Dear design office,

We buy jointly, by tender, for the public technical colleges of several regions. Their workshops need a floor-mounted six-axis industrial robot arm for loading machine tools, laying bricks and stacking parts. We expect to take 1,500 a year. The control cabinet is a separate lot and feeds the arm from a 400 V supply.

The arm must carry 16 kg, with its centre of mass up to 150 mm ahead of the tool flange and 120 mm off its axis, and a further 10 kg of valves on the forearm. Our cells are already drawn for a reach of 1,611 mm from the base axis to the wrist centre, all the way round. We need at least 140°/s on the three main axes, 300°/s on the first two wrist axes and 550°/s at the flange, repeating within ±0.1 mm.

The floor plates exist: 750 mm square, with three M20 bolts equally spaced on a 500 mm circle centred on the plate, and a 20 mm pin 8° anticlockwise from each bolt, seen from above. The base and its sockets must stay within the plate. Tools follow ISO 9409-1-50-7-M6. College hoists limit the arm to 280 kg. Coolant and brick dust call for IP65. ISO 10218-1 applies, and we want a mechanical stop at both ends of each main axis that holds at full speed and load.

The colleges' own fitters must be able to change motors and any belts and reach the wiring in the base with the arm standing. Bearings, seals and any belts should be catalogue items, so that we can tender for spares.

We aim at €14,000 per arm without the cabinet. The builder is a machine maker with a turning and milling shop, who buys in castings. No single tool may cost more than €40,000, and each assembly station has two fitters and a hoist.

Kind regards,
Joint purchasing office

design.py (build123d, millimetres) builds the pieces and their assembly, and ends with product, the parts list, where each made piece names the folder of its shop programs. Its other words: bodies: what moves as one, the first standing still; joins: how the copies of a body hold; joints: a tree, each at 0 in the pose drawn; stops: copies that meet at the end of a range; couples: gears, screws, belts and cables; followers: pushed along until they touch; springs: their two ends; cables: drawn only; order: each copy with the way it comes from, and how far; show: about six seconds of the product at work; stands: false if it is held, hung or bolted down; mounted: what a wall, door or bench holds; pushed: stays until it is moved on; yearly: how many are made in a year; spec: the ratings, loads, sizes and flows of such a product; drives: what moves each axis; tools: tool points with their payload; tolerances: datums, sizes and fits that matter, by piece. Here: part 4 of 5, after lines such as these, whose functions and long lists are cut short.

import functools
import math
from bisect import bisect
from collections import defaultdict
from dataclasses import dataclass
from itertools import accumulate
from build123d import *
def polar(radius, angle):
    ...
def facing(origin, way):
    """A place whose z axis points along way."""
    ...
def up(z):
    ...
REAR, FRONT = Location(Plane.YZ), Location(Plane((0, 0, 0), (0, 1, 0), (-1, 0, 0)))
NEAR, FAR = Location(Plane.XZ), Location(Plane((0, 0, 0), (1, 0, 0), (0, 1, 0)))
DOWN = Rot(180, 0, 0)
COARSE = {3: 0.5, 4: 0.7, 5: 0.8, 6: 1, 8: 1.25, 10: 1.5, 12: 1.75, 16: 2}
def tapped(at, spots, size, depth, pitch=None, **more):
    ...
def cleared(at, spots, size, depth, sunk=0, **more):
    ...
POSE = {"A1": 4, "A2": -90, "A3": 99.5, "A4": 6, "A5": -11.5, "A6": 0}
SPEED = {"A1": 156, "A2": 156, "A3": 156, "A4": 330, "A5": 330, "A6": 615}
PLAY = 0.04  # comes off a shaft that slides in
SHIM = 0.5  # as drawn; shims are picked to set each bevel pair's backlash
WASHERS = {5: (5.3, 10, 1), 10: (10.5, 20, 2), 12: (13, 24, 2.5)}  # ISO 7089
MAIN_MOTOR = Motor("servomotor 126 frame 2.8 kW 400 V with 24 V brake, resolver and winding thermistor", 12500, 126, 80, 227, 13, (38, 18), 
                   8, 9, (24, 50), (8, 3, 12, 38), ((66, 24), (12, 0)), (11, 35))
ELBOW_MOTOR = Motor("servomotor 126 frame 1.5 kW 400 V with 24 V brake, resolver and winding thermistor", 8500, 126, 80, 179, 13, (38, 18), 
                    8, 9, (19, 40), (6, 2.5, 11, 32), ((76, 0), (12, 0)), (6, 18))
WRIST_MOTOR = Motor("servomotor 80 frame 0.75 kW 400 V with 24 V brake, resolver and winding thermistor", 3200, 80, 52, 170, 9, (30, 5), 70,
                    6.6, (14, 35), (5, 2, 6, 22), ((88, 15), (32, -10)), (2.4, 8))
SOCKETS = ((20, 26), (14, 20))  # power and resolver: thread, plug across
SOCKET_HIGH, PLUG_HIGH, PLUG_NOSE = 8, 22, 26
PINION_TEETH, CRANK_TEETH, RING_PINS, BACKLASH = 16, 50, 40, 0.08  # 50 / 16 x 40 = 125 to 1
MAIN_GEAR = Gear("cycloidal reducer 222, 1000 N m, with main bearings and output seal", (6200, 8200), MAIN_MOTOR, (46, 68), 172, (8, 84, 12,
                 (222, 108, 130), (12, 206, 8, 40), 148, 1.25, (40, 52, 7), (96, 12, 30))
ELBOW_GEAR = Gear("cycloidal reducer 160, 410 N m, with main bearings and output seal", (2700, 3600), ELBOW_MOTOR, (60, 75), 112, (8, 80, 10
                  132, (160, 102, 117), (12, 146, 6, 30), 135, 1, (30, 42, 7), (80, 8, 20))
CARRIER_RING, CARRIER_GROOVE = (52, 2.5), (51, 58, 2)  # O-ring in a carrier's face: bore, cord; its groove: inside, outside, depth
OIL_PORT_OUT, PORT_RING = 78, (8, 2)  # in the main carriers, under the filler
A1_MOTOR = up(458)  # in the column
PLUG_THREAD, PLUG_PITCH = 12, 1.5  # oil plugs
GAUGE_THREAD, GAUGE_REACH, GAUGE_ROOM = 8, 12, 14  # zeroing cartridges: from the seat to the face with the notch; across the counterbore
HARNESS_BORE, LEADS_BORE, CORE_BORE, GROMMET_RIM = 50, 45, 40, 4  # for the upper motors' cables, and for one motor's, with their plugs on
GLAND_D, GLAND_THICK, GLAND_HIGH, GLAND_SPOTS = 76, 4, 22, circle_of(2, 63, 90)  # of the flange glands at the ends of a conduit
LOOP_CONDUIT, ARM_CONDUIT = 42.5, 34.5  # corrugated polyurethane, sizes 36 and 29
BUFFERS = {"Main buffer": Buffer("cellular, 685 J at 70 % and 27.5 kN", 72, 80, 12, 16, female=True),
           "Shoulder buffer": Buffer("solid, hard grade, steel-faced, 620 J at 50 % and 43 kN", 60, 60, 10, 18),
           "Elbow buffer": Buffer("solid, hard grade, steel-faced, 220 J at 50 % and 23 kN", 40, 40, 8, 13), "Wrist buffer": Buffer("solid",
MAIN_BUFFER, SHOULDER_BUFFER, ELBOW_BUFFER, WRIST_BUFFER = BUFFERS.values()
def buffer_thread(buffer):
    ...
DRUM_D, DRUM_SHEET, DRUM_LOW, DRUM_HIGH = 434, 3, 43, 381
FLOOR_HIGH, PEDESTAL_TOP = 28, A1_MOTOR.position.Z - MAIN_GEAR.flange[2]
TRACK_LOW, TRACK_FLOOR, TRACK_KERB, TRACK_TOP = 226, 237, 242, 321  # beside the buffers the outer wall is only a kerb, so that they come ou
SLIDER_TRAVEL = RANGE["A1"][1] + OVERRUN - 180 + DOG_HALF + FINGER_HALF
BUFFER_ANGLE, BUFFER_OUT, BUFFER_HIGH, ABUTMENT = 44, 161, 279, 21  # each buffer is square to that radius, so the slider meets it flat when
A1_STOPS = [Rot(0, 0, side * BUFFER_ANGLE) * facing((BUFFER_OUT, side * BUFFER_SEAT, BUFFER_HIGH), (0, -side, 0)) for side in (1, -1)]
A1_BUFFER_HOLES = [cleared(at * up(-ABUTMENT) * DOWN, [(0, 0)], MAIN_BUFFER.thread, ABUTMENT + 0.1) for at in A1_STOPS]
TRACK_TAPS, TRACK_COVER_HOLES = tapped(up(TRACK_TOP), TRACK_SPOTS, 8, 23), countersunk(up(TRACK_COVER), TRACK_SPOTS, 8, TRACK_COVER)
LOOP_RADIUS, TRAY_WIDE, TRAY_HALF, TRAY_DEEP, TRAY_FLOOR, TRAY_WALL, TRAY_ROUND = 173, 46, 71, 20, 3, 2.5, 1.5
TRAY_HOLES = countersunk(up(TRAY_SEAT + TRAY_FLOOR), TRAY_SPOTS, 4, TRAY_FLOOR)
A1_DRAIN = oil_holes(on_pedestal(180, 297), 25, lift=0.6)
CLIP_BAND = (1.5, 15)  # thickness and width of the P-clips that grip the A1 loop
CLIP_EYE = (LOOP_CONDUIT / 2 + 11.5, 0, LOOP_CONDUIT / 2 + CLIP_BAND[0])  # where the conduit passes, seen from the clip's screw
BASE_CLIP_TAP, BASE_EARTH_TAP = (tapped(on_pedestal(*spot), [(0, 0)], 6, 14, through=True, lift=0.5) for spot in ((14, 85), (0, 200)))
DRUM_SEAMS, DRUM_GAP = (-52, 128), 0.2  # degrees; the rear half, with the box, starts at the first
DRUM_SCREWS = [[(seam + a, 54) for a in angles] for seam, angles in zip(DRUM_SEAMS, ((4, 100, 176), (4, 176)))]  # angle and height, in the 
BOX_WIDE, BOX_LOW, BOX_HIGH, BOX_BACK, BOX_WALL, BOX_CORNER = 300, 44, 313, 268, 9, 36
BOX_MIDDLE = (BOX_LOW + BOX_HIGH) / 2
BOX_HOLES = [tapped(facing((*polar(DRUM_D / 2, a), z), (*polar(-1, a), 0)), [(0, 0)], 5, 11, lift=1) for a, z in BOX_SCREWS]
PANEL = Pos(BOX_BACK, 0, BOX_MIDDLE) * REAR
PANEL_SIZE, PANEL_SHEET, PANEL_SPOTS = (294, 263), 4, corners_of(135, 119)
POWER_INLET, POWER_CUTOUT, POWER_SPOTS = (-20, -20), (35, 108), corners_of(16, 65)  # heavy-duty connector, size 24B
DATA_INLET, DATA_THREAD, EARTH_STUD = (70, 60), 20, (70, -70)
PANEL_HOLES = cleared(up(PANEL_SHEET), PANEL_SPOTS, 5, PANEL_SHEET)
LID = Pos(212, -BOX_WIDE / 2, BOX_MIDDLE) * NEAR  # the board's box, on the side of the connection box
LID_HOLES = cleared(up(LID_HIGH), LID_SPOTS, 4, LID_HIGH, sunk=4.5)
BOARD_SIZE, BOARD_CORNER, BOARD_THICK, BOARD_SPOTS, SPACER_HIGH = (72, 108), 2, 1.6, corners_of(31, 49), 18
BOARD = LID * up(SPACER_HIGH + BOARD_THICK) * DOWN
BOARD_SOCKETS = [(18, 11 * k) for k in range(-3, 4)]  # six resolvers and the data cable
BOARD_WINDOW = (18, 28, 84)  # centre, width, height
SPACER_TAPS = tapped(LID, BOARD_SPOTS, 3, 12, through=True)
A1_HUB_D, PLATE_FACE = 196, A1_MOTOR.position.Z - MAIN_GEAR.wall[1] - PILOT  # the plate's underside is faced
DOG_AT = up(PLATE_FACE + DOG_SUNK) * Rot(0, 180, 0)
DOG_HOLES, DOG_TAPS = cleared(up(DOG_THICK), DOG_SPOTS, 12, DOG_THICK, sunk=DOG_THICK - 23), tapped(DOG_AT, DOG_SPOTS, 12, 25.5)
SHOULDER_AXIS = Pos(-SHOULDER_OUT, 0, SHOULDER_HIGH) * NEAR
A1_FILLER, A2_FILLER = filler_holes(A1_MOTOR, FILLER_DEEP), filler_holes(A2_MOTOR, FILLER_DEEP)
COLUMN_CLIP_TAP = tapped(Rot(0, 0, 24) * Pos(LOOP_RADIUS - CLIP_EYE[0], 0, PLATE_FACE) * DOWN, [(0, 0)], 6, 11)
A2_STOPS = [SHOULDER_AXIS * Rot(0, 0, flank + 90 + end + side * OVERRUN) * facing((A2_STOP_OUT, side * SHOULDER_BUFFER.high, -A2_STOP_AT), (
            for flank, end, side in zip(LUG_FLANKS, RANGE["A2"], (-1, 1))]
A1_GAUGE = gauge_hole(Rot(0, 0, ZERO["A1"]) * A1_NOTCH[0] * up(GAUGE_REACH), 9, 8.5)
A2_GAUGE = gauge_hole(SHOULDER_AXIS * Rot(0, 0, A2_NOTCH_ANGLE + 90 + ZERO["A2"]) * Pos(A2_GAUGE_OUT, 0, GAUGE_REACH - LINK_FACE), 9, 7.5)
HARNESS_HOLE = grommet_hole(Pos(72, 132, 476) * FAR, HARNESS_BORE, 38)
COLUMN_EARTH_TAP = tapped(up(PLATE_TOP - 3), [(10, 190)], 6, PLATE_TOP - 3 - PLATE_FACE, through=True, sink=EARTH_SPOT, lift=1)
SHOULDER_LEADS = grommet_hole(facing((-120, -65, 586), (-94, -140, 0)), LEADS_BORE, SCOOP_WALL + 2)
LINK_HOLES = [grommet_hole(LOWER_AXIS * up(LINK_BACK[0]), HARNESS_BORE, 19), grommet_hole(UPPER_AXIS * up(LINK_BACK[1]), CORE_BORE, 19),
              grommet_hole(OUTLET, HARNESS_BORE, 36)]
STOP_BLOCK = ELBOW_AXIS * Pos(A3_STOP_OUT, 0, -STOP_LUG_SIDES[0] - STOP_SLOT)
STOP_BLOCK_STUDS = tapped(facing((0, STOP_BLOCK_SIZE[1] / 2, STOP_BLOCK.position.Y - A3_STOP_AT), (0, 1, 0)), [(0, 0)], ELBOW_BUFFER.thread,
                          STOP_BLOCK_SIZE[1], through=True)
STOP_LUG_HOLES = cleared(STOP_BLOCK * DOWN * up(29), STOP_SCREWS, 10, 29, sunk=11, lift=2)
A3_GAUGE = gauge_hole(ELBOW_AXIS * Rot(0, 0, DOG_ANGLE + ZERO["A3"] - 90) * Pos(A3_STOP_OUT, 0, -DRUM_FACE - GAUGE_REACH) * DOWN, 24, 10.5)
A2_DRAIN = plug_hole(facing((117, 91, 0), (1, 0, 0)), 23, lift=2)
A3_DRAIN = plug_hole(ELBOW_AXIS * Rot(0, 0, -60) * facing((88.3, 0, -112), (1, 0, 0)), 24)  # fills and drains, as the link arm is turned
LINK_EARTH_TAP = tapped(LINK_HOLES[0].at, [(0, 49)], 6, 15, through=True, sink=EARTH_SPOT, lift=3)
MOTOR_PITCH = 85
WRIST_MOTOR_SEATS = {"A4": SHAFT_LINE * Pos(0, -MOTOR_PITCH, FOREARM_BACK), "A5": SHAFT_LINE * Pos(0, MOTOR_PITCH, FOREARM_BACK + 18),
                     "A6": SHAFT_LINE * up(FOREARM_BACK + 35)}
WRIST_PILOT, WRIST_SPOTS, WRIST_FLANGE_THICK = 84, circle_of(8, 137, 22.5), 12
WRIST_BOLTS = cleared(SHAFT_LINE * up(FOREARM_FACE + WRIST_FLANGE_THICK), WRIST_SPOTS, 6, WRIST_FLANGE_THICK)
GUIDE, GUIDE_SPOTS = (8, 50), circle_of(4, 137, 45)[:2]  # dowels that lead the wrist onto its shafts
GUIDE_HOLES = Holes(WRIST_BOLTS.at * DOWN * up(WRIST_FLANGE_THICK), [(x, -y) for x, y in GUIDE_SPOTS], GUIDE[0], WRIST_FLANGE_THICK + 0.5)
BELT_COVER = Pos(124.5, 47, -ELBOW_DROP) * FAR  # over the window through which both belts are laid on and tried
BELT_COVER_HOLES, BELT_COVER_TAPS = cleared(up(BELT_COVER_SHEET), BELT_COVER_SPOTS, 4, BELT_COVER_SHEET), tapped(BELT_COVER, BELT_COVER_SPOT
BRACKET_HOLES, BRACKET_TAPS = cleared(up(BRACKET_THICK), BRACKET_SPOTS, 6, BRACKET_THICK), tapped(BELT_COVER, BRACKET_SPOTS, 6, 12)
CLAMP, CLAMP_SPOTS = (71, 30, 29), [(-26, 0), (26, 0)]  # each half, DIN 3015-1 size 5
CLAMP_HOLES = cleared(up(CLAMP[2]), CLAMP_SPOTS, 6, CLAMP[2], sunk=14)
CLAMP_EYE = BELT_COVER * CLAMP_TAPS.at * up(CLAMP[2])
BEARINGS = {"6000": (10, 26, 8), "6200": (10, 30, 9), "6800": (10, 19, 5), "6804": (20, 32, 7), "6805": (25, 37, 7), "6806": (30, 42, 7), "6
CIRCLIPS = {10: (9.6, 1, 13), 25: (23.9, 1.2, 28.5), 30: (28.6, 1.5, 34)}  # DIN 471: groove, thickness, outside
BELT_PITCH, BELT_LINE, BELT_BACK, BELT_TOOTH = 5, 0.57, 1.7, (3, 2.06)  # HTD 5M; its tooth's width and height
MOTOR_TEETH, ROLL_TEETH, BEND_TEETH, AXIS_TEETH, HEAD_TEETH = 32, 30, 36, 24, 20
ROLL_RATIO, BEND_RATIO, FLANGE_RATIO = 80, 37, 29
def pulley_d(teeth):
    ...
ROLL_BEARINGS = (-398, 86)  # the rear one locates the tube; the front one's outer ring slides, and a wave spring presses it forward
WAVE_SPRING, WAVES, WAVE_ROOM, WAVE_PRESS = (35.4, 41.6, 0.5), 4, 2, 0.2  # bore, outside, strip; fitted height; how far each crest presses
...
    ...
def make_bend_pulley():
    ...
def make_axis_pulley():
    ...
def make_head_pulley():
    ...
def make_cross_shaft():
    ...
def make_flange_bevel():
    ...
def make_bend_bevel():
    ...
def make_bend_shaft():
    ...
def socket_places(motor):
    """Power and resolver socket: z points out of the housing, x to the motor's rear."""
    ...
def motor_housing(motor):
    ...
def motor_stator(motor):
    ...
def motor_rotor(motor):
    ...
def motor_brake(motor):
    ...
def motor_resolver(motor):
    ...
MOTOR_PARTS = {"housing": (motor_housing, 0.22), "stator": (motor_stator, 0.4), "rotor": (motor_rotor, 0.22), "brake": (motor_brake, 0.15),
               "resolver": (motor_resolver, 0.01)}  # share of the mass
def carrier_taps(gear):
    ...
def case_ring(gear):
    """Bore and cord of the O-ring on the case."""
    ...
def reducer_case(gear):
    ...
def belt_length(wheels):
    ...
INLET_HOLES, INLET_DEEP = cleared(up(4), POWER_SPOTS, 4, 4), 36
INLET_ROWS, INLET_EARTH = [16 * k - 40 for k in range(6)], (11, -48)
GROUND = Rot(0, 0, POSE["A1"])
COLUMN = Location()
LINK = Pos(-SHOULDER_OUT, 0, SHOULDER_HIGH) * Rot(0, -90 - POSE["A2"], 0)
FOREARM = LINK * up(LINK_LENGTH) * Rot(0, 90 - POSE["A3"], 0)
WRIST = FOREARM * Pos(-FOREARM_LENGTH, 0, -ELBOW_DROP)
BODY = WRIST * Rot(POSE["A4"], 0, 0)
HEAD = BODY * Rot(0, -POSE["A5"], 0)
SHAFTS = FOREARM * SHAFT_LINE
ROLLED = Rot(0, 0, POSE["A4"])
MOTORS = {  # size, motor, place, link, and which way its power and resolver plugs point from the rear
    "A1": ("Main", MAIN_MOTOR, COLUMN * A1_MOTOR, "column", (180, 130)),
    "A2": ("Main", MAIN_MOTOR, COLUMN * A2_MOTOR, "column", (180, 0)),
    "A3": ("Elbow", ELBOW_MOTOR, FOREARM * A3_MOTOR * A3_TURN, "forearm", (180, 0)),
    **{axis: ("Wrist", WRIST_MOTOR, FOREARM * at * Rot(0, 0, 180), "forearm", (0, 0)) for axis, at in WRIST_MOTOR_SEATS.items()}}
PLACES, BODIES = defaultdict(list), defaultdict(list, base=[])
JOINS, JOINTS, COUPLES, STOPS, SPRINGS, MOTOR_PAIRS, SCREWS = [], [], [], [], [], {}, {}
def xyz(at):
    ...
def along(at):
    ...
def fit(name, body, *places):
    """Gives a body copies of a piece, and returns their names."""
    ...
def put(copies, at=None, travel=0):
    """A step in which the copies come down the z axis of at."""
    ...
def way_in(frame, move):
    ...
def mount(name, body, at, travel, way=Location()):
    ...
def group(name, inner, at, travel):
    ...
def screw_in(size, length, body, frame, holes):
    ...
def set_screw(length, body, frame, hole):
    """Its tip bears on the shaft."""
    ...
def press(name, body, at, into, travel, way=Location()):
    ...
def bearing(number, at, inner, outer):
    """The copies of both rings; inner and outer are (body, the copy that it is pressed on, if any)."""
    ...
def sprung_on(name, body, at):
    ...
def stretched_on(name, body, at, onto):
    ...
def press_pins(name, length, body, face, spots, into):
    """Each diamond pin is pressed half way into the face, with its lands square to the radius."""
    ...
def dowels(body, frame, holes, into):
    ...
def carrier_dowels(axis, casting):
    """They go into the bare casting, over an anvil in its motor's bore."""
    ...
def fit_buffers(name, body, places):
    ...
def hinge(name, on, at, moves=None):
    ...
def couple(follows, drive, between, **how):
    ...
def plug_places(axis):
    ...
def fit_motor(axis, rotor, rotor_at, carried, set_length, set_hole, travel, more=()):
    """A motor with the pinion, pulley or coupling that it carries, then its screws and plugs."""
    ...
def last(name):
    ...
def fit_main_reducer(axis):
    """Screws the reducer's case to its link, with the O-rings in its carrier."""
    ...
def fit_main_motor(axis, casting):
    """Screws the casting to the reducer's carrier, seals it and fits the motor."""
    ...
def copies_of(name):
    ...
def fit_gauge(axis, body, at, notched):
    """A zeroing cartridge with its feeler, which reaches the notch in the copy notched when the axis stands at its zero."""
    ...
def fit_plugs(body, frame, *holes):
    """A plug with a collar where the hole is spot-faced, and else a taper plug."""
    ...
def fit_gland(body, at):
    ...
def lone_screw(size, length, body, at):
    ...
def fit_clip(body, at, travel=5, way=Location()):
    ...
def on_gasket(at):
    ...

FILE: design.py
# ---------------------------------------------------------------- Assembly, from the base out

# Every screw and plug gets threadlocker, and the splines and the stop's track get grease. Surface sealant goes under the motors and the wrist ring,
# and into the forearm's tooling holes. The grommet, the glands, the conduits and the cable entry are split, so that the harness goes in with its
# plugs on. None of this is drawn


def drum_screws_in(spots):
    return [screw_in(4, 10, "base", GROUND, hole) for hole in drum_holes(spots)]


def assemble_base():
    panel, outside, lid = GROUND * PANEL, GROUND * PANEL * up(PANEL_SHEET), GROUND * LID
    inlet, data, stud = (outside * Pos(*spot) for spot in (POWER_INLET, DATA_INLET, EARTH_STUD))
    wired_panel = [put(fit("Connector panel", "base", panel)),
                   mount("Motor inlet X30", "base", inlet, 25), screw_in(4, 8, "base", inlet, INLET_HOLES),
                   mount("Data inlet X31", "base", data, 15), mount("Inlet nut", "base", data * up(-PANEL_SHEET) * DOWN, 12),
                   lone_screw(6, 16, "base", stud * up(-PANEL_SHEET) * DOWN), mount("Earth nut", "base", stud, 20)]
    in_drum = [GROUND * hole.at * up(DRUM_SHEET) for hole in BOX_HOLES]
    rear = [put(fit("Drum", "base", GROUND)), mount("Connection box", "base", GROUND, 70, REAR), *(lone_screw(5, 12, "base", at) for at in in_drum),
            *(mount("Drum strap", "base", GROUND * Rot(0, 0, seam), 10, FRONT) for seam in DRUM_SEAMS), *drum_screws_in(strap_screws(0))]
    aside = [GROUND * Rot(0, 0, seam + 90) * REAR for seam in DRUM_SEAMS]
    JOINTS.append({"name": "A1 slider", "type": "hinge", "on": "base", "moves": "A1 slider", "at": [0, 0, TRACK_FLOOR], "axis": [0, 0, 1],
                   "range": [-SLIDER_TRAVEL, SLIDER_TRAVEL]})
    STOPS.extend({"joint": "A1 slider", "at": side * SLIDER_TRAVEL, "between": ["Stop slider-1", f"Main buffer-{k}"]} for k, side in ((1, 1), (2, -1)))
    track = GROUND * up(TRACK_TOP)
    return [put(fit("Base", "base", GROUND)), *fit_plugs("base", GROUND, A1_DRAIN[0]), *fit_main_reducer("A1"),
            *fit_clip("base", GROUND * BASE_CLIP_TAP.at, 170, Rot(0, -40, 0)), lone_screw(6, 10, "base", GROUND * BASE_EARTH_TAP.at),
            *(put(fit("Main buffer", "base", GROUND * at), GROUND * Rot(0, 0, side * BUFFER_ANGLE) * REAR, 90) for at, side in zip(A1_STOPS, (1, -1))),
            *(screw_in(12, 35, "base", GROUND, hole) for hole in A1_BUFFER_HOLES), mount("Stop slider", "A1 slider", GROUND, 150),
            mount("Track cover", "base", track, 70), screw_in(8, 30, "base", track, TRACK_COVER_HOLES),
            mount("Loop tray", "base", GROUND, 90), screw_in(4, 10, "base", GROUND, TRAY_HOLES),
            *group("drum", rear, aside[0], 240), *drum_screws_in(DRUM_SCREWS[0]),
            put(fit("Drum front", "base", GROUND), aside[1], 240), *drum_screws_in(drum_screws(1)),
            press("Cable entry", "base", lid * Pos(BOARD_WINDOW[0], 0), "Connection box-1", 12),
            put(fit("Board spacer", "base", *(GROUND * at for at in SPACER_TAPS.places)), lid, 8),
            mount("Resolver board", "base", GROUND * BOARD, 10, DOWN),
            screw_in(3, 6, "base", lid, cleared(up(SPACER_HIGH + BOARD_THICK), BOARD_SPOTS, 3, BOARD_THICK)),
            mount("Lid gasket", "base", lid, 30), mount("Board lid", "base", on_gasket(lid), 30), screw_in(4, 40, "base", on_gasket(lid), LID_HOLES),
            *group("panel", wired_panel, panel, 25), screw_in(5, 12, "base", panel, PANEL_HOLES)]


def assemble_column():
    hinge("A1", "base", A1_MOTOR * DOWN, "column")
    bench = [put(fit("Rotating column", "column", COLUMN)), *carrier_dowels("A1", "Rotating column-1"), *carrier_dowels("A2", "Rotating column-1"),
             *fit_clip("column", COLUMN_CLIP_TAP.at), mount("Stop dog", "column", DOG_AT, 18), screw_in(12, 45, "column", DOG_AT, DOG_HOLES)]
    return [*group("column", bench, COLUMN, 60), *fit_main_motor("A1", "Rotating column-1"),
            *fit_gauge("A1", "column", A1_GAUGE.seats[0], "Base-1"), *fit_gauge("A2", "column", A2_GAUGE.seats[0], "Link arm-1"),
            *fit_plugs("column", COLUMN, A1_FILLER[0], A2_FILLER[0]), *fit_buffers("Shoulder buffer", "column", A2_STOPS), *fit_gland("column", HARNESS_HOLE.at),
            press("Lead grommet", "column", SHOULDER_LEADS.seats[0], "Rotating column-1", 12), lone_screw(6, 10, "column", COLUMN_EARTH_TAP.seats[0])]


def assemble_link_arm():
    hinge("A2", "column", SHOULDER_AXIS, "link arm")
    block, stud = LINK * STOP_BLOCK, STOP_BLOCK_STUDS.at
    sides = [block * stud * up(-PLAY / 2), block * stud * up(PLAY / 2 - STOP_BLOCK_STUDS.depth) * DOWN]
    bench = [put(fit("Link arm", "link arm", LINK)), *fit_main_reducer("A2"), *fit_main_reducer("A3"), *fit_plugs("link arm", LINK, A2_DRAIN, A3_DRAIN),
             mount("Stop block", "link arm", block, 8), screw_in(10, 35, "link arm", LINK, STOP_LUG_HOLES), *fit_buffers("Elbow buffer", "link arm", sides),
             *fit_gauge("A3", "link arm", LINK * A3_GAUGE.seats[0], "Forearm-1"), lone_screw(6, 10, "link arm", LINK * LINK_EARTH_TAP.seats[0]),
             *fit_gland("link arm", LINK * LINK_HOLES[0].at), *fit_gland("link arm", LINK * LINK_HOLES[2].at),
             press("Blanking cap", "link arm", LINK * LINK_HOLES[1].at, "Link arm-1", 10)]
    return [*group("link arm", bench, LINK * FAR, 110), *fit_main_motor("A2", "Rotating column-1")]


def wrist_belt(axis, name, at):
    """The belt from a wrist motor's pulley to its tube."""
    return put(fit(name, "forearm", SHAFTS * up(at) * Rot(0, 0, 90 if axis == "A4" else -90))) | {"in_place": "threaded"}


def assemble_forearm():
    hinge("A3", "link arm", FOREARM * NEAR, "forearm")
    front, rear, inner = *ROLL_BEARINGS, SHAFTS * ROLLED
    bushed = [put(fit("Bend tube", "A5 shaft", inner)), press("Quill bush", "A5 shaft", inner * up(QUILL_BUSH_AT), "Bend tube-1", 17, DOWN),
              sprung_on("Bush ring", "A5 shaft", inner * up(QUILL_BUSH_AT) * DOWN)]
    tubes = [put(fit("Roll tube", "A4 shaft", SHAFTS)),
             put(bearing("6806", SHAFTS * up(rear), ("A4 shaft", "Roll tube-1"), ("forearm", None)), SHAFTS, 30),
             mount("Roll pulley", "A4 shaft", SHAFTS, 25), set_screw(8, "A4 shaft", SHAFTS, ROLL_PULLEY_SET),
             put(bearing("6804", SHAFTS * up(BEND_BEARING), ("A5 shaft", None), ("A4 shaft", "Roll pulley-1")), SHAFTS, 12),
             sprung_on("Snap ring", "A4 shaft", SHAFTS * up(BEND_SNAP)), *group("bend tube", bushed, inner * DOWN, 610),
             mount("Bend pulley", "A5 shaft", inner, 23), set_screw(16, "A5 shaft", inner, BEND_PULLEY_SET)]
    bench = [put(fit("Forearm", "forearm", FOREARM)), *carrier_dowels("A3", "Forearm-1")]
    return [*group("forearm", bench, FOREARM * NEAR, 60), *fit_main_motor("A3", "Forearm-1"), *group("tubes", tubes, SHAFTS, 760),
            mount("Shaft support", "forearm", SHAFTS, 170, DOWN), mount("Wave spring", "forearm", SHAFTS * up(WAVE_AT), 170, DOWN),
            put(bearing("6806", SHAFTS * up(front), ("A4 shaft", "Roll tube-1"), ("forearm", None)), SHAFTS * DOWN, 170),
            sprung_on("Circlip 30", "A4 shaft", SHAFTS * up(front) * DOWN),
            *(press("Guide dowel", "forearm", FOREARM * at * up(-WRIST_FLANGE_THICK), "Forearm-1", 14) for at in GUIDE_HOLES.places)]


def assemble_wrist_motors():
    """They follow the wrist, so that the pulleys can be turned by hand through the window until the splines meet; the quill comes last."""
    order = [wrist_belt("A4", "Roll belt", ROLL_BELT), wrist_belt("A5", "Bend belt", BEND_BELT)]
    for axis, pulley, belt in (("A4", "Roll pulley-1", "Roll belt-1"), ("A5", "Bend pulley-1", "Bend belt-1")):
        order += fit_motor(axis, f"{axis} rotor", MOTORS[axis][2], "Motor pulley", 8, MOTOR_PULLEY_SET, 70)
        hinge(f"{axis} rotor", "forearm", MOTORS[axis][2])
        couple(f"{axis} rotor", f"{axis} shaft", [last("Motor pulley"), pulley], belt=belt)
    quill = press("Quill shaft", "A6 shaft", SHAFTS * ROLLED, "Motor coupling-1", 16, DOWN)
    pad, eye = FOREARM * BELT_COVER, FOREARM * CLAMP_EYE
    return [*order, *fit_motor("A6", "A6 shaft", MOTORS["A6"][2] * ROLLED, "Motor coupling", 5, COUPLING_SET, 790, [quill]),
            mount("Belt gasket", "forearm", pad, 5), mount("Belt cover", "forearm", on_gasket(pad), 5), screw_in(4, 10, "forearm", on_gasket(pad), BELT_COVER_HOLES),
            mount("Clamp bracket", "forearm", pad, 5), screw_in(6, 16, "forearm", pad, BRACKET_HOLES),
            mount("Arm clip", "forearm", eye * DOWN, 5, DOWN), mount("Arm clip", "forearm", eye, 5), screw_in(6, 50, "forearm", eye, CLAMP_HOLES)]


def half_tooth(teeth):
    return Rot(0, 0, 180 / teeth)


def shaft_in_sleeve(at, shaft_body, sleeve, sleeve_body, bearings=BELT_BEARINGS, travel=45):
    """A bevel cross shaft takes its first bearing, goes into its sleeve through the seal, and takes the second; a shim lies at each end."""
    low, high = SLEEVE_ENDS[0], SLEEVE_ENDS[1] - BEARINGS[bearings[1]][2]
    shaft, = fit("Cross shaft", shaft_body, at)
    bench = [put([shaft]), mount("Shim 10", shaft_body, at * up(low - SHIM), 65),
             put(bearing(bearings[0], at * up(low), (shaft_body, shaft), (sleeve_body, None)), at, 65)]
    return [press("Cross seal", sleeve_body, at * up(CROSS_SEAL_AT) * DOWN, sleeve, 20), *group(f"{shaft_body} bevel", bench, at * DOWN, 75),
            put(bearing(bearings[1], at * up(high), (shaft_body, shaft), (sleeve_body, None)), at, travel),
            mount("Shim 10", shaft_body, at * up(SLEEVE_ENDS[1]), travel)]


def cross_clip(at, body):
    return sprung_on("Circlip 10", body, at * up(SLEEVE_ENDS[1] + SHIM))


def fit_wrist_reducer(label, at, input_at, fixed, output, driven):
    return put(fit(f"{label} reducer fixed part", fixed, at[0]) + fit(f"{label} reducer output", output, at[1]) + fit(f"{label} reducer input",
            driven, input_at))


def pulley_on_shaft(name, body, at, flange_out=False):
    (_, start), *_, (_, end) = AXIS_PULLEY.outside
    place, way = (at * up(start + end) * DOWN, DOWN) if flange_out else (at, Location())
    pulley = press(name, body, place, [copy for copy in BODIES[body] if copy in copies_of("Cross shaft")][0], 16, way)
    return [pulley, mount("Pulley washer", body, at * up(end), 4), lone_screw(4, 10, body, at * up(end + PULLEY_WASHER[2]))]


def assemble_head():
    """The fork with the last bevel pair, the flange's reducer and the tool flange."""
    front, cross = HEAD * FRONT, HEAD * HEAD_SHAFT
    turned = front * half_tooth(SMALL_BEVEL)
    hinge("A6", "swivel head", HEAD * REAR, "flange")
    hinge("A6 input", "swivel head", front)
    hinge("A6 head shaft", "swivel head", cross)
    reducer = [fit_wrist_reducer("Flange", (front, front), turned, "swivel head", "flange", "A6 input"),
               stretched_on("Flange O-ring", "swivel head", front * up(FLANGE_CORD), "Flange reducer fixed part-1"),
               mount("Shim 10", "A6 input", turned * up(HEAD_GEARS + FLANGE_BEVEL_HEX[2] - SHIM), 3, DOWN),
               press("Flange bevel", "A6 input", turned * up(HEAD_GEARS), "Flange reducer input-1", 18, DOWN),
               lone_screw(4, 12, "A6 input", turned * up(FLANGE_REDUCER.input[0].outside[-1][1])), *fit_plugs("flange", front, FLANGE_OUTPUT_PLUG)]
    # The pins are pressed into the bare flange, which lies on its tool face; their heads slide into the reducer
    flange = [put(fit("Tool flange", "flange", front)), *dowels("flange", front, TOOL_FLANGE_PINS, "Tool flange-1")]
    sleeve = [put(fit("Head sleeve", "swivel head", cross)), stretched_on("Sleeve O-ring", "swivel head", cross * up(HEAD_CORD), "Head sleeve-1"),
              *shaft_in_sleeve(cross, "A6 head shaft", "Head sleeve-1", "swivel head"), cross_clip(cross, "A6 head shaft")]
    couple("A6 input", "A6", ["Flange reducer input-1", "Flange reducer output-1"], ratio=FLANGE_RATIO, unit=True)
    couple("A6 head shaft", "A6 input", [last("Cross shaft"), "Flange bevel-1"], ratio=-1)
    return [put(fit("Swivel fork", "swivel head", HEAD)), *dowels("swivel head", HEAD, FORK_PINS, "Swivel fork-1"),
            mount("Flange ring", "swivel head", front, 5), *group("flange reducer", reducer, front, 40),
            screw_in(4, 30, "swivel head", front, FLANGE_CASE_HOLES), *group("tool flange", flange, front, DOWELS[5]),
            screw_in(4, 20, "flange", front, TOOL_FLANGE_HOLES),
            *group("head shaft", sleeve, cross, 70), screw_in(3, 10, "swivel head", cross, HEAD_SLEEVE_HOLES),
            *fit_plugs("swivel head", HEAD, HEAD_OIL[0]), *fit_buffers("Wrist buffer", "swivel head", [HEAD * tap.seats[0] for tap in A5_BUFFER_TAPS])]


def fit_idler():
    """The post is turned by its hexagon until the belt is tight, and its screw locks it."""
    at = HEAD * NEAR * Pos(*IDLER)
    hinge("A6 idler", "swivel head", at)
    bench = [put(fit("Idler post", "swivel head", at)), put(bearing("6200", at * up(HEAD_BELT), ("swivel head", "Idler post-1"), ("A6 idler", None)), at, 12)]
    couple("A6 idler", "A6 head shaft", [last("Bearing 6200 outer ring"), "Head pulley-1"], belt="Head belt-1", crossed=True)
    seat = at * IDLER_HOLE.places[0]
    return [*group("idler", bench, at, 20), mount("Pulley washer", "swivel head", seat, 4), lone_screw(4, 25, "swivel head", seat * up(PULLEY_WASHER[2]))]


def fit_wrist_ring(at):
    """The pin is pressed into the bare ring, over an anvil in its rear bore; its head slides into the reducer."""
    face, spots = at * ROLL_HUB_TAPS.at * DOWN, [(x, -y) for x, y in ROLL_HUB_PIN.spots]
    bench = [put(fit("Wrist ring", "forearm", at)), *press_pins("Dowel 6", DOWELS[6], "forearm", face, spots, "Wrist ring-1")]
    return group("wrist ring", bench, at, 20)

def assemble_wrist():
    rear, near, far, fixed = BODY * REAR, BODY * NEAR, BODY * FAR, WRIST * REAR
    bend_input, cross = far * half_tooth(BIG_BEVEL), near * half_tooth(SMALL_BEVEL)
    hinge("A4", "forearm", fixed, "wrist body")
    hinge("A5", "wrist body", near, "swivel head")
    for name, on, at in (("A4 shaft", "forearm", fixed), ("A5 shaft", "wrist body", rear), ("A5 input", "wrist body", far),
                         ("A6 shaft", "wrist body", rear), ("A6 cross shaft", "wrist body", near)):
        hinge(name, on, at)

    bevels = [put(fit("Bend shaft", "A5 shaft", rear)), *shaft_in_sleeve(rear, "A6 shaft", "Bend shaft-1", "A5 shaft", CROSS_BEARINGS, 96)]
    inner_bevel = last("Cross shaft")
    bevels += [press("Inner coupling", "A6 shaft", rear, inner_bevel, 92), lone_screw(4, 12, "A6 shaft", rear * up(INNER_COUPLING.inside[-2][1])),
               mount("Shim 25", "A5 shaft", rear * up(NECK_BEARINGS[0] - SHIM), 120),
               put(bearing("6805", rear * up(NECK_BEARINGS[0]), ("A5 shaft", "Bend shaft-1"), ("wrist body", None)), rear, 120)]
    neck = [put(fit("Neck sleeve", "wrist body", rear)), stretched_on("Neck O-ring", "wrist body", rear * up(NECK_CORD), "Neck sleeve-1"),
            *group("bevels", bevels, rear * DOWN, 120),
            put(bearing("6805", rear * up(NECK_BEARINGS[1]), ("A5 shaft", "Bend shaft-1"), ("wrist body", None)), rear, 34),
            mount("Shim 25", "A5 shaft", rear * up(BEND_CLIP - SHIM), 28),
            sprung_on("Circlip 25", "A5 shaft", rear * up(BEND_CLIP)), press("Neck seal", "wrist body", rear * up(NECK_END) * DOWN, "Neck sleeve-1", 10, DOWN)]
    bend = [fit_wrist_reducer("Bend", (far, HEAD * FAR), bend_input, "wrist body", "swivel head", "A5 input"),
            stretched_on("Bend O-ring", "wrist body", far * up(BEND_CORD), "Bend reducer fixed part-1"),
            mount("Shim 14", "A5 input", bend_input * up(BEND_BEVEL_HEX[2] - SHIM), 3, DOWN),
            press("Bend bevel", "A5 input", bend_input, "Bend reducer input-1", 18, DOWN),
            lone_screw(5, 12, "A5 input", bend_input * up(BEND_REDUCER.input[0].outside[-1][1]))]
    head = assemble_head()
    hub = [put(fit("Fork hub", "swivel head", HEAD * FAR)), stretched_on("Hub O-ring", "swivel head", HEAD * FAR * up(HUB_CORD), "Fork hub-1"),
           *dowels("swivel head", HEAD * FAR, FORK_HUB_PINS, "Fork hub-1")]
    sleeve = [put(fit("Fork sleeve", "wrist body", near)),
              put(bearing("6810", near * up(FORK_BEARING), ("wrist body", "Fork sleeve-1"), ("swivel head", "Swivel fork-1")), near * DOWN, 45),
              stretched_on("Sleeve O-ring", "wrist body", near * up(FORK_CORD), "Fork sleeve-1"),
              *shaft_in_sleeve(cross, "A6 cross shaft", "Fork sleeve-1", "wrist body"), cross_clip(cross, "A6 cross shaft")]
    shroud = [put(fit("Roll shroud", "forearm", fixed)), press("Roll seal", "forearm", fixed * up(ROLL_SEAL_AT), "Roll shroud-1", 40)]
    cheek = HEAD * NEAR * up(CHEEK_FACE)
    bench = [put(fit("Wrist body", "wrist body", BODY)), *group("neck", neck, rear, 150), screw_in(5, 16, "wrist body", rear, NECK_HOLES),
             *group("bend reducer", bend, far, 50), screw_in(5, 16, "wrist body", far, BEND_CASE_HOLES),
             *group("swivel head", head, HEAD * FRONT, 130), *group("fork hub", hub, HEAD * FAR, 40),
             screw_in(6, 30, "swivel head", HEAD * FAR, FORK_HUB_HOLES), screw_in(5, 12, "swivel head", HEAD * FAR, FORK_RIM_HOLES),
             *group("cross shaft", sleeve, near, 65), screw_in(4, 25, "wrist body", near, FORK_SLEEVE_HOLES),
             *pulley_on_shaft("Axis pulley", "A6 cross shaft", cross),
             mount("Head belt", "swivel head", HEAD * NEAR * up(HEAD_BELT), 20),
             *pulley_on_shaft("Head pulley", "A6 head shaft", HEAD * HEAD_SHAFT, flange_out=True), *fit_idler(),
             mount("Cover gasket", "swivel head", cheek, 26), mount("Wrist cover", "swivel head", on_gasket(cheek), 26),
             screw_in(4, 20, "swivel head", on_gasket(cheek), COVER_HOLES),
             *dowels("wrist body", BODY, BODY_PIN, "Wrist body-1"),
             fit_wrist_reducer("Roll", (fixed, rear), fixed, "forearm", "wrist body", "A4 shaft") | {"from": along(rear), "travel": 10},
             screw_in(5, 55, "wrist body", rear, ROLL_RING_HOLES),
             *group("shroud", shroud, fixed, 85), *fit_wrist_ring(fixed),
             screw_in(6, 25, "forearm", fixed, ROLL_HUB_HOLES), screw_in(5, 35, "forearm", fixed, SHROUD_HOLES),
             *fit_plugs("wrist body", BODY, BODY_OIL[0][0], BODY_OIL[1][0]), *fit_gauge("A4", "forearm", fixed * A4_GAUGE.seats[0], "Wrist body-1"),
             *fit_gauge("A5", "swivel head", HEAD * A5_GAUGE.seats[0], "Wrist body-1")]

    # Each train is listed for its own axis; the controller adds the turns of A4 to the A5 motor, and of A4 and A5 to the A6 motor
    couple("A4 shaft", "A4", ["Roll reducer input-1", "Roll reducer output-1"], ratio=ROLL_RATIO, unit=True)
    couple("A5 input", "A5", ["Bend reducer input-1", "Bend reducer output-1"], ratio=BEND_RATIO, unit=True)
    couple("A5 shaft", "A5 input", ["Bend shaft-1", "Bend bevel-1"], ratio=-1)
    couple("A6 cross shaft", "A6 head shaft", ["Axis pulley-1", "Head pulley-1"], belt="Head belt-1")
    couple("A6 shaft", "A6 cross shaft", [inner_bevel, last("Cross shaft")], ratio=-1)
    bolts = screw_in(6, 25, "forearm", FOREARM, WRIST_BOLTS)["put"]  # each is laid into its scallop from the side
    return [*group("wrist", bench, fixed * DOWN, 210),
            *({"put": [bolt], "path": [way_in(SHAFTS, (0, 0, 26)), way_in(SHAFTS, (*spot, 0))]} for bolt, spot in zip(bolts, WRIST_SPOTS))]


ORDER = [*assemble_base(), *assemble_column(), *assemble_link_arm(), *assemble_forearm(), *assemble_wrist(), *assemble_wrist_motors()]

# ---------------------------------------------------------------- Harness

POWER_CABLE, SIGNAL_CABLE, EARTH_WIRE = 9, 5, 4
STRANDS = {  # where each motor's power and resolver cable lie in the bundle
    "A1": ((0, 12.7), (7.2, 12)), "A2": ((0, -12.7), (7.2, -12)), "A3": ((-4.7, 4.7), (-11.5, -2.6)),
    "A4": ((4.7, -4.7), (11.5, -2.6)), "A5": ((-4.7, -4.7), (-11.5, 2.6)), "A6": ((4.7, 4.7), (11.5, 2.6))}
LINK_FRAMES = {"base": GROUND, "column": COLUMN, "link arm": LINK, "forearm": FOREARM}
LOOP_LOW, LOOP_HIGH = FLOOR_HIGH + LOOP_CONDUIT / 2, PLATE_FACE - CLIP_EYE[2]  # its lower run lies on the floor, its upper run under the column
LOOP_TURN, LOOP_BOW = 126, 180  # the loop turns at that angle in a bow so long, which rolls half as far as A1 turns


def round_pedestal(body, angle, z, sense, radius=LOOP_RADIUS, rise=0):
    return body, (*polar(radius, angle), z), (*polar(sense, angle + 90), rise)


def loop_turn(body, angle):
    r, (down, ahead) = (LOOP_HIGH - LOOP_LOW) / 2, polar(1, angle)
    turn = LOOP_TURN - POSE["A1"] * (body == "base") + math.degrees(LOOP_BOW * ahead / LOOP_RADIUS)
    return round_pedestal(body, turn, LOOP_LOW + r * (1 - down), LOOP_BOW * down / r, rise=ahead)


def through_eye(body, eye, wide):
    return [(body, (eye * Pos(0, y)).position, eye.y_axis.direction) for y in (-wide / 2, wide / 2)]


def through_gland(body, hole, way):
    return [(body, (hole.at * up(z)).position, way * hole.at.z_axis.direction) for z in (-20, 6, GLAND_HIGH + 2)[::way]]


def beside_elbow(body, point, angle, inward=0):
    x, z = polar(1, angle)
    return body, point, (x, -inward, z)


# The bundle's way as (link, point, heading): a rolling loop in the drum, up through the column's duct, into the link arm on A2, and out of its
# rear edge in a second rolling loop, which winds onto the elbow as the forearm is raised. Each of the three moving spans lies in a corrugated
# conduit that a clip, a clamp or a gland holds at both ends, and that bends no tighter than three diameters.
BASE_SPAN = [*through_eye("base", BASE_CLIP_TAP.at * Pos(CLIP_EYE), CLIP_BAND[1]),
             *(loop_turn("base" if angle <= 90 else "column", angle) for angle in range(0, 181, 45)),
             *(round_pedestal("column", angle, LOOP_HIGH, -1) for angle in (92, 58)), *through_eye("column", COLUMN_CLIP_TAP.at * Pos(CLIP_EYE), CLIP_BAND[1])]
SHOULDER_SPAN = [*through_gland("column", HARNESS_HOLE, 1), ("column", (0, 290, 519), (-0.68, 0.6, 0.41)), ("column", (-162, 348, 616), (-0.86, 0, 0.51)),
                 *through_gland("link arm", LINK_HOLES[0], -1)]
ELBOW_SPAN = [*through_gland("link arm", LINK_HOLES[2], 1), beside_elbow("link arm", (220, 149, 362), 19, 0.17),
              *(beside_elbow("forearm", *step) for step in (((536, 86, -124), 88, 0.09), ((488, 80, -20), 140, 0.03), ((378, 78, 12), 186), ((272, 81, -38), 221))),
              *through_eye("forearm", CLAMP_EYE, CLAMP[1])]
CONDUITS = ((LOOP_CONDUIT, BASE_SPAN), (ARM_CONDUIT, SHOULDER_SPAN[1:-1]), (ARM_CONDUIT, ELBOW_SPAN[1:]))
IN_DRUM = [("base", (166, -44, 98), (-0.45, 0.1, -0.9)), *BASE_SPAN, ("column", (165, 4, 386), (-0.35, -0.62, 0.7)), ("column", (128, -4, 428), (-0.6, 0.15, 0.8))]
TO_ELBOW = [("column", (96, 44, 468), (-0.5, 0.8, 0.3)), *SHOULDER_SPAN, ("link arm", (0, 154, 42), (0, 0, 1)), ("link arm", (0, 190, 200), (0.15, 0.1, 1)),
            *ELBOW_SPAN, ("forearm", (198, 66, -216), (0.9, -0.3, -0.3)), ("forearm", (244, 58, -176), (0, 0, 1))]
BRANCHES = {  # from the bundle to each motor's power plug and resolver plug
    "A1": ([((100, 20, 510), (-0.4, 0.1, 1))], [((104, 2, 500), (-0.4, 0, 1)), ((88, -42, 600), (0, -0.1, 1))]),
    "A2": ([((84, -62, 472), (-0.6, -0.75, 0.3)), ((0, -84, 480), (-1, 0.1, 0.4)), ((-58, -52, 536), (-0.5, 0.6, 0.65)), ((-85, -34, 566), (-0.85, 0.1, 0.5)),
            ((-119, -63, 582), (-0.55, -0.83, 0))],
           [((96, -66, 466), (-0.55, -0.75, 0.35)), ((0, -94, 484), (-1, 0.1, 0.4)), ((-58, -58, 546), (-0.5, 0.6, 0.65)), ((-85, -38, 576), (-0.85, 0.1, 0.5)),
            ((-118, -64, 590), (-0.55, -0.83, 0)), ((-182, -190, 636), (0, -1, 0)), ((-182, -305, 636), (0, -1, 0))]),
    "A3": ([((228, 50, -110), (-0.4, 0, 1)), ((162, 60, 40), (-0.4, 0, 1)), ((108, 42, 98), (-0.9, -0.45, 0.2)), ((68, 0, 106), (-0.2, -1, 0)), ((66, -52, 90), (0, -1, -0.7))],
           [((152, 55, 36), (-0.4, 0, 1)), ((104, 44, 90), (-0.9, -0.45, 0.2)), ((58, 2, 102), (-0.2, -1, 0)), ((62, -50, 88), (0.2, -1, -0.8)),
            ((76, -120, 38), (0, -1, -0.1)), ((80, -218, 36), (0, -1, 0))]),
    "A4": ([], []), "A5": ([((232, 54, -20), (0, 0, 1))], [((222, 60, 0), (0, 0, 1))]), "A6": ([((250, 56, -100), (0.1, 0, 1))], [((252, 62, -96), (0.3, 0, 1))])}


def waypoint(body, point, heading):
    frame = LINK_FRAMES[body]
    return body, (frame * Pos(point)).position, (frame * facing((0, 0, 0), heading)).z_axis.direction


def strand(way, offset):
    """One cable of a bundle that follows the way without twisting."""
    points, across = [], None
    for body, point, heading in (waypoint(*step) for step in way):
        across = across or Vector(0, 0, 1).cross(heading)
        across = (across - heading * across.dot(heading)).normalized()
        points.append((body, point + across * offset[0] + heading.cross(across) * offset[1], heading))
    return points


def behind_motor(axis, k):
    """A wrist motor's cable comes along its far side and crosses behind it."""
    _, motor, at, link, _ = MOTORS[axis]
    off, far, near, rear = motor.sockets[k][1], -motor.flange / 2 - 10, motor.flange / 2 + PLUG_HIGH, motor.length + 24
    bend = 40 if k == 0 else 24
    spots = [((far, off, rear - 2 * bend), (0, 0, 1)), ((far, off, rear - bend), (0, 0, 1)), ((far + bend, off, rear), (1, 0, 0)),
             ((near - bend, off, rear), (1, 0, 0)), ((near, off, rear - bend), (0, 0, -1))]
    return [(link, (place := at * facing(*spot)).position, place.z_axis.direction) for spot in spots[axis == "A4":5 - k]]


def board_socket(k):
    place = GROUND * BOARD * Pos(*BOARD_SOCKETS[k], BOARD_THICK)
    return [("base", (place * up(z)).position, place.z_axis.direction) for z in (0, 45)]


def cable(d, points, finish="#55575a rubber"):
    return {"d": d, "finish": finish, "through": [[body, [round(v, 2) for v in point], [round(v, 3) for v in heading]] for body, point, heading in points]}


def motor_cables(axis, number):
    link, inlet = MOTORS[axis][3], (BOX_BACK + PANEL_SHEET - INLET_DEEP, POWER_INLET[0], BOX_MIDDLE + POWER_INLET[1] + INLET_ROWS[number])
    starts = [waypoint("base", inlet, (-1, 0, 0))], board_socket(number)
    for k, (d, plug) in enumerate(zip((POWER_CABLE, SIGNAL_CABLE), plug_places(axis))):
        nose = plug * Pos(PLUG_NOSE, 0, PLUG_HIGH)
        yield cable(d, [*starts[k], *strand(IN_DRUM + TO_ELBOW * (link == "forearm"), STRANDS[axis][k]), *(waypoint(link, *step) for step in BRANCHES[axis][k]),
                        *(behind_motor(axis, k) if axis in WRIST_MOTOR_SEATS else []), (link, nose.position, -nose.x_axis.direction)])


def data_cable():
    inside = BOX_BACK + PANEL_SHEET
    data = waypoint("base", (inside - 12, DATA_INLET[0], BOX_MIDDLE + DATA_INLET[1]), (1, 0, 0))
    return cable(SIGNAL_CABLE, [*board_socket(6), data])


def earth_wires():
    """From X30 to the panel's stud, from there to the base, on to the drum's screw, and from the column along the shoulder's conduit to the link arm."""
    inlet = ("base", (BOX_BACK + PANEL_SHEET - INLET_DEEP, POWER_INLET[0] + INLET_EARTH[0], BOX_MIDDLE + POWER_INLET[1] + INLET_EARTH[1]), (-1, 0, 0))
    stud = (BOX_BACK - 6, EARTH_STUD[0], BOX_MIDDLE + EARTH_STUD[1])
    base = ("base", (BASE_EARTH_TAP.at * up(6)).position, (-1, 0, 0))
    drum = BOX_HOLES[0].at * up(DRUM_SHEET + 5)
    column = waypoint("column", (COLUMN_EARTH_TAP.seats[0] * up(6)).position, (0, 0, 1))
    link = waypoint("link arm", (LINK_EARTH_TAP.seats[0] * up(6)).position, (0, -1, 0))
    ways = ([waypoint(*inlet), waypoint("base", stud, (1, 0, 0))], [waypoint("base", stud, (-1, 0, 0)), waypoint(*base)],
            [waypoint("base", base[1], (1, 0, 0)), waypoint("base", drum.position, -drum.z_axis.direction)],
            [column, *strand(SHOULDER_SPAN[3:-3], (0, -ARM_CONDUIT / 2 - EARTH_WIRE / 2)), link])
    return [cable(EARTH_WIRE, way, "green rubber") for way in ways]


# ---------------------------------------------------------------- Pieces

PAINT, STEEL, ALLOY = "#a4a6a8 paint", "steel", "aluminium"
CAST = "aluminium A356"  # the foundry heat treats it to T6 before it is machined, which is left out of the steps
DIE_CAST, BAR, GEAR_STEEL = "aluminium A380", "aluminium 6061-T6", "case-hardening steel 16MnCr5"
DIAMOND_PIN = "diamond dowel pin {} x {}, hardened and ground, shank s6, head f7"


def threads(*sets):
    return [{"male": False, "d": holes.d, "pitch": holes.pitch, "from": xyz(at * up(-holes.sink[1] if holes.sink else 0)),
             "to": xyz(at * up(-holes.depth))} for holes in sets for at in holes.places if holes.pitch]


def stud(d, pitch, length, at=Location()):
    return {"male": True, "d": d, "pitch": pitch, "from": xyz(at), "to": xyz(at * up(-length))}


def made(name, material, finish, *planned):
    return name, {"folder": name.lower().replace(" ", "_"), "material": material, "finish": finish} | ({"threads": list(planned)} if planned else {})


def bought(name, sold_as, grams=None, finish=STEEL, *screwed, material="steel"):
    return name, {"bought": sold_as, "finish": finish} | ({"material": material,
                                                           "grams": grams} if grams else {}) | ({"threads": list(screwed)} if screwed else {})


def motor_entries(size, motor):
    sockets = [stud(d, 1, SOCKET_HIGH, at * up(SOCKET_HIGH)) for at, (d, _) in zip(socket_places(motor), SOCKETS)]
    finishes = {"housing": PAINT, "stator": "copper", "brake": "blackened steel", "resolver": "copper"}
    return [bought(f"{size} motor {part}", motor.name, round(motor.grams * share), finishes.get(part, STEEL), *sockets * (part == "housing"))
            for part, (_, share) in MOTOR_PARTS.items()]


def gear_entries(size, gear):
    return [bought(f"{size} reducer case", gear.name, gear.grams[0], "blackened steel"),
            bought(f"{size} reducer carrier", gear.name, gear.grams[1], STEEL, *threads(carrier_taps(gear))),
            bought(f"{size} reducer crank", gear.name, round(160 * gear.module ** 2 + 50)),
            bought(f"{size} reducer O-ring", "ORING {}x{}".format(*case_ring(gear)), finish="black rubber"),
            bought(f"{size} dowel", DIAMOND_PIN.format(*gear.dowels[1:])),
            bought(f"{size} pinion seal", "radial shaft seal DIN 3760 {} x {} x {} FKM".format(*gear.seal), 12, "black rubber", material="rubber FKM")]


def wrist_reducer_entries(label, reducer):
    return [bought(f"{label} reducer {part}", reducer.name, grams, finish, *threads(*holes))
            for part, (_, holes, grams), finish in (("fixed part", reducer.fixed, PAINT if label == "Flange" else "blackened steel"),
                                                    ("output", reducer.output, STEEL), ("input", reducer.input, STEEL))]


def bearing_entries(number):
    inside, outside, wide = BEARINGS[number]
    if inside <= 25:
        return [bought(f"Bearing {number} {side} ring", f"BEARING {number}") for side in ("inner", "outer")]
    return [bought(f"Bearing {number} {side} ring", f"sealed ball bearing {number}-2RS {inside} x {outside} x {wide}", round(inside * share))
            for side, share in (("inner", 0.35), ("outer", 0.6))]


O_RINGS = {"Carrier O-ring": CARRIER_RING, "Port O-ring": PORT_RING, "Neck O-ring": (44.5, 2), "Sleeve O-ring": (28.5, 2), "Bend O-ring": (76, 2),
           "Flange O-ring": (53, 1.5), "Hub O-ring": (21.5, 1.5)}


def wheel(teeth, x=0):
    return x, 0, pulley_d(teeth) / 2


BELTS = {"Roll belt": ([wheel(ROLL_TEETH), wheel(MOTOR_TEETH, -MOTOR_PITCH)], BELT_WIDE),
         "Bend belt": ([wheel(BEND_TEETH), wheel(MOTOR_TEETH, -MOTOR_PITCH)], BELT_WIDE),
         "Head belt": ([wheel(AXIS_TEETH), wheel(HEAD_TEETH, -HEAD_GEARS), (*IDLER, -BEARINGS["6200"][1] / 2 - BELT_BACK)], HEAD_BELT_WIDE)}

PIECES = dict([
    made("Base", "cast iron", PAINT), made("Drum", "steel DC01", PAINT), made("Connection box", CAST, PAINT), made("Connector panel", "steel DC01", PAINT),
    made("Board lid", DIE_CAST, PAINT), made("Lid gasket", "rubber NBR", "#77797b rubber"), made("Resolver board", "FR4", "green plastic"),
    made("Rotating column", CAST, PAINT, *threads(A1_GAUGE, A2_GAUGE)), made("Link arm", CAST, PAINT, *threads(A3_GAUGE)),
    made("Forearm", CAST, PAINT),
    made("Wrist ring", BAR, PAINT), made("Roll shroud", BAR, PAINT, *threads(A4_GAUGE)), made("Wrist body", CAST, PAINT),
    made("Swivel fork", CAST, PAINT, *threads(A5_GAUGE)),
    made("Wrist cover", DIE_CAST, PAINT), made("Cover gasket", "rubber NBR", "#77797b rubber"), made("Fork hub", BAR, PAINT),
    made("Flange ring", BAR, PAINT), made("Tool flange", "steel C45", "zinc steel"),
    made("Shaft support", BAR, ALLOY), made("Neck sleeve", BAR, ALLOY), made("Fork sleeve", "steel C45", STEEL), made("Head sleeve", "steel C45", STEEL),
    made("Main pinion", GEAR_STEEL, STEEL), made("Elbow pinion", GEAR_STEEL, STEEL),
    made("Roll tube", "steel C45", STEEL), made("Bend tube", "steel C45", STEEL), made("Quill shaft", "steel C45", STEEL),
    made("Motor coupling", "steel C45", STEEL),
    *(made(f"{name} pulley", "aluminium 7075-T6", ALLOY) for name in ("Motor", "Roll", "Bend", "Axis", "Head")),
    *(made(name, GEAR_STEEL, STEEL) for name in ("Bend shaft", "Bend bevel", "Cross shaft", "Flange bevel")),
    made("Gauge cartridge", "free-cutting steel 11SMnPb30", "zinc steel", stud(GAUGE_THREAD, COARSE[GAUGE_THREAD], -GAUGE_NOSE)),
    made("Feeler", "stainless steel 420", STEEL), made("Feeler spring", "stainless steel 304", STEEL),
    made("Stop slider", "steel C45", "zinc steel"), made("Track cover", "structural steel S355", "zinc steel"), made("Stop block", "steel C45", "zinc steel"),
    made("Stop dog", "steel C45", "zinc steel"), made("Inner coupling", "steel C45", STEEL), made("Idler post", "free-cutting steel 11SMnPb30", STEEL),
    made("Belt cover", "steel DC01", PAINT), made("Belt gasket", "rubber NBR", "#77797b rubber"),
    made("Drum front", "steel DC01", PAINT), made("Drum strap", "mild steel S235", "zinc steel"), made("Loop tray", "acetal (POM)", "black plastic"),
    made("Clamp bracket", "mild steel S235", "zinc steel"),
    *motor_entries("Main", MAIN_MOTOR), *motor_entries("Elbow", ELBOW_MOTOR), *motor_entries("Wrist", WRIST_MOTOR),
    *gear_entries("Main", MAIN_GEAR), *gear_entries("Elbow", ELBOW_GEAR),
    *wrist_reducer_entries("Roll", ROLL_REDUCER), *wrist_reducer_entries("Bend", BEND_REDUCER), *wrist_reducer_entries("Flange", FLANGE_REDUCER),
    *(bought(name, "radial shaft seal DIN 3760 {} x {} x {} FKM".format(*sizes), grams, "black rubber", material="rubber FKM")
      for name, sizes, grams in (("Roll seal", ROLL_SEAL, 35), ("Neck seal", NECK_SEAL, 8), ("Cross seal", CROSS_SEAL, 1))),
    *(bought(f"Shim {bore}", f"shim ring {bore} x {outside} x {SHIM}", round((outside ** 2 - bore ** 2) * SHIM / 160, 1)) for bore, outside in SHIMS.items()),
    *(bought(f"Dowel {d}", DIAMOND_PIN.format(d, length)) for d, length in DOWELS.items()), bought("Guide dowel", "ISO2338 {}x{}".format(*GUIDE)),
    ("E-clip", {"bought": f"DIN6799 {E_CLIP[0]}", "finish": "blackened steel", "flexible": True}),
    *((name, {"bought": sold_as, "material": "spring steel", "finish": "blackened steel", "flexible": True})
      for name, sold_as in (("Snap ring", "snap ring for bores SB 32"), ("Bush ring", "snap ring for bores SB 15"),
                            ("Wave spring", f"wave spring washer for a bearing of 42, 3 high when free, 100 N at {WAVE_ROOM}"))),
    *(entry for number in BEARINGS for entry in bearing_entries(number)),
    *((f"Circlip {shaft}", {"bought": f"circlip DIN 471 {shaft} x {sizes[1]}", "material": "spring steel", "finish": "blackened steel",
                            "flexible": True}) for shaft, sizes in CIRCLIPS.items()),
    *(bought(name, f"toothed belt HTD {belt_length(wheels)}-5M-{wide}", 14, "black rubber", material="rubber CR") for name, (wheels, wide) in BELTS.items()),
    *(bought(name, sold_as, grams, PAINT, *threads(tapped(DOWN, [(0, 0)], d, SOCKET_HIGH, 1)), material="zinc")
      for name, sold_as, grams, (d, _) in (("Power plug", "angled motor power plug, keyed, 6 poles 630 V 30 A", 130, SOCKETS[0]),
                                           ("Resolver plug", "angled resolver plug, keyed, 8 poles", 60, SOCKETS[1]))),
    bought("Motor inlet X30", "heavy-duty connector size 24B, IP65, 18 poles 690 V 40 A, 12 poles 10 A and earth, gasketed, with potted back shell", 560,
           "aluminium", material="aluminium"),
    bought("Data inlet X31", "round data socket, 9 poles, IP67, potted, M20 x 1.5 bulkhead", 55, "zinc steel", stud(DATA_THREAD, 1.5, 12), material="zinc"),
    bought("Inlet nut", "lock nut M20 x 1.5", 6, "zinc steel", *threads(tapped(up(3), [(0, 0)], DATA_THREAD, 3, 1.5))),
    bought("Earth nut", "ISO4032 M6", finish="zinc steel"),
    bought("Board spacer", f"hexagon spacer M3 x {SPACER_HIGH}, male and female", 4, "brass", stud(3, 0.5, 6),
           *threads(tapped(up(SPACER_HIGH), [(0, 0)], 3, 8)), material="brass"),
    *(bought(name, f"polyurethane stop buffer {b.d} x {b.high} with M{b.thread} {'female thread' if b.female else 'stud'}, {b.kind}",
             round(b.d ** 2 * b.high / (1300 if b is MAIN_BUFFER else 750) + 2), "#77797b plastic",
             *(threads(buffer_thread(b)) if b.female else [stud(b.thread, COARSE[b.thread], b.stud)]), material="polyurethane on steel")
      for name, b in BUFFERS.items()),
    bought("Filler plug", "screw plug DIN 908 M12 x 1.5 with sealing ring", 13, "zinc steel", stud(PLUG_THREAD, PLUG_PITCH, 10.5)),
    bought("Conduit gland", "split flange gland for corrugated conduit size 29, with strain relief insert", 45, "black plastic", material="PA6"),
    bought("Oil plug", "screw plug DIN 906 M12 x 1.5", 6, "zinc steel", stud(PLUG_THREAD, PLUG_PITCH, 8)),
    *(bought(name, f"{kind} for a hole of {hole}", 8, "#77797b rubber", material="rubber EPDM")
      for name, kind, hole in (("Lead grommet", "rubber grommet", LEADS_BORE), ("Blanking cap", "rubber blanking cap", CORE_BORE))),

    bought("Cable entry", f"rubber cable entry grommet for {len(BOARD_SOCKETS)} cables of {SIGNAL_CABLE}", 28, "black rubber", material="rubber EPDM"),
    bought("Loop clip", f"P-clip DIN 3016 {LOOP_CONDUIT} x {CLIP_BAND[1]}", 25, "zinc steel"),
    bought("Arm clip", f"half of a block clamp DIN 3015-1 size 5, ribbed bore {ARM_CONDUIT}", 22, "black plastic", material="PP"),
    *(bought(name, "ORING {}x{}".format(*sizes), finish="black rubber") for name, sizes in O_RINGS.items()),
    bought("Quill bush", f"oiled sintered bush ISO 2795 {QUILL_D} x 15 x {QUILL_BUSH[2]}", 5, "bronze", material="bronze"),
    bought("Pulley washer", "thick washer DIN 7349 M4", 1, "zinc steel"), *(bought(f"Washer M{size}", f"ISO7089 M{size}", finish="zinc steel") for size in WASHERS),
    *(bought(f"Set screw M5x{length}", f"ISO4026 M5x{length}", finish="blackened steel") for length in (5, 6, 8, 16)),
    *(bought(name, sold_as, finish="zinc steel") for name, sold_as in SCREWS.items())])


def drive(axis, ratio, efficiency, limits, **more):
    """The motor's rated and peak torque through the gearing, but no more than the reducer is rated for."""
    rated, peak = (int(min(torque * ratio * efficiency, limit)) for torque, limit in zip(MOTORS[axis][1].torque, limits))
    return {"joint": axis, "by": MOTOR_PAIRS[axis], "rated": rated, "peak": peak, "speed": SPEED[axis], "brake": True} | more


MAIN_RATIO = RING_PINS * CRANK_TEETH / PINION_TEETH


def copies(name, piece):
    return [at * piece for at in PLACES[name]]


if __name__ == "__main__":
    assembly = Compound(children=[
        *copies("Base", make_base()),  # Base
        *copies("Drum", make_drum()),  # Drum
        *copies("Connection box", make_connection_box()),  # Connection box
        *copies("Connector panel", make_connector_panel()),  # Connector panel
        *copies("Board lid", make_board_lid()),  # Board lid
        *copies("Lid gasket", make_lid_gasket()),  # Lid gasket
        *copies("Resolver board", make_resolver_board()),  # Resolver board
        *copies("Rotating column", make_rotating_column()),  # Rotating column
        *copies("Link arm", make_link_arm()),  # Link arm
        *copies("Forearm", make_forearm()),  # Forearm
        *copies("Wrist ring", make_wrist_ring()),  # Wrist ring
        *copies("Roll shroud", make_roll_shroud()),  # Roll shroud
        *copies("Wrist body", make_wrist_body()),  # Wrist body
        *copies("Swivel fork", make_swivel_fork()),  # Swivel fork
        *copies("Wrist cover", make_wrist_cover()),  # Wrist cover
        *copies("Cover gasket", make_cover_gasket()),  # Cover gasket
        *copies("Fork hub", make_fork_hub()),  # Fork hub
        *copies("Flange ring", make_flange_ring()),  # Flange ring
        *copies("Tool flange", make_tool_flange()),  # Tool flange
        *copies("Shaft support", make_shaft_support()),  # Shaft support
        *copies("Neck sleeve", make_neck_sleeve()),  # Neck sleeve
        *copies("Fork sleeve", make_fork_sleeve()),  # Fork sleeve
        *copies("Head sleeve", make_head_sleeve()),  # Head sleeve
        *copies("Main pinion", make_main_pinion()),  # Main pinion
        *copies("Elbow pinion", make_elbow_pinion()),  # Elbow pinion
        *copies("Roll tube", make_roll_tube()),  # Roll tube
        *copies("Bend tube", make_bend_tube()),  # Bend tube
        *copies("Quill shaft", make_quill_shaft()),  # Quill shaft
        *copies("Motor coupling", make_motor_coupling()),  # Motor coupling
        *copies("Motor pulley", make_motor_pulley()),  # Motor pulley
        *copies("Roll pulley", make_roll_pulley()),  # Roll pulley
        *copies("Bend pulley", make_bend_pulley()),  # Bend pulley
        *copies("Axis pulley", make_axis_pulley()),  # Axis pulley
        *copies("Head pulley", make_head_pulley()),  # Head pulley
        *copies("Bend shaft", make_bend_shaft()),  # Bend shaft
        *copies("Bend bevel", make_bend_bevel()),  # Bend bevel
        *copies("Cross shaft", make_cross_shaft()),  # Cross shaft
        *copies("Flange bevel", make_flange_bevel()),  # Flange bevel
        *copies("Gauge cartridge", make_gauge_cartridge()),  # Gauge cartridge
        *copies("Feeler", make_feeler()),  # Feeler
        *copies("Feeler spring", make_feeler_spring()),  # Feeler spring
        *copies("Stop slider", make_stop_slider()),  # Stop slider
        *copies("Stop dog", make_stop_dog()),  # Stop dog
        *copies("Track cover", make_track_cover()),  # Track cover
        *copies("Stop block", make_stop_block()),  # Stop block
        *copies("Inner coupling", make_inner_coupling()),  # Inner coupling
        *copies("Idler post", make_idler_post()),  # Idler post
        *copies("Belt cover", make_belt_cover()),  # Belt cover
        *copies("Belt gasket", make_belt_gasket()),  # Belt gasket
        *copies("Drum front", make_drum_front()),  # Drum front
        *copies("Drum strap", make_drum_strap()),  # Drum strap
        *copies("Loop tray", make_loop_tray()),  # Loop tray
        *copies("Clamp bracket", make_clamp_bracket()),  # Clamp bracket
        *copies("Main motor housing", motor_housing(MAIN_MOTOR)),  # Main motor housing
        *copies("Main motor stator", motor_stator(MAIN_MOTOR)),  # Main motor stator
        *copies("Main motor rotor", motor_rotor(MAIN_MOTOR)),  # Main motor rotor
        *copies("Main motor brake", motor_brake(MAIN_MOTOR)),  # Main motor brake
        *copies("Main motor resolver", motor_resolver(MAIN_MOTOR)),  # Main motor resolver
        *copies("Elbow motor housing", motor_housing(ELBOW_MOTOR)),  # Elbow motor housing
        *copies("Elbow motor stator", motor_stator(ELBOW_MOTOR)),  # Elbow motor stator
        *copies("Elbow motor rotor", motor_rotor(ELBOW_MOTOR)),  # Elbow motor rotor
        *copies("Elbow motor brake", motor_brake(ELBOW_MOTOR)),  # Elbow motor brake
        *copies("Elbow motor resolver", motor_resolver(ELBOW_MOTOR)),  # Elbow motor resolver
        *copies("Wrist motor housing", motor_housing(WRIST_MOTOR)),  # Wrist motor housing
        *copies("Wrist motor stator", motor_stator(WRIST_MOTOR)),  # Wrist motor stator
        *copies("Wrist motor rotor", motor_rotor(WRIST_MOTOR)),  # Wrist motor rotor
        *copies("Wrist motor brake", motor_brake(WRIST_MOTOR)),  # Wrist motor brake
        *copies("Wrist motor resolver", motor_resolver(WRIST_MOTOR)),  # Wrist motor resolver
        *copies("Main reducer case", reducer_case(MAIN_GEAR)),  # Main reducer case
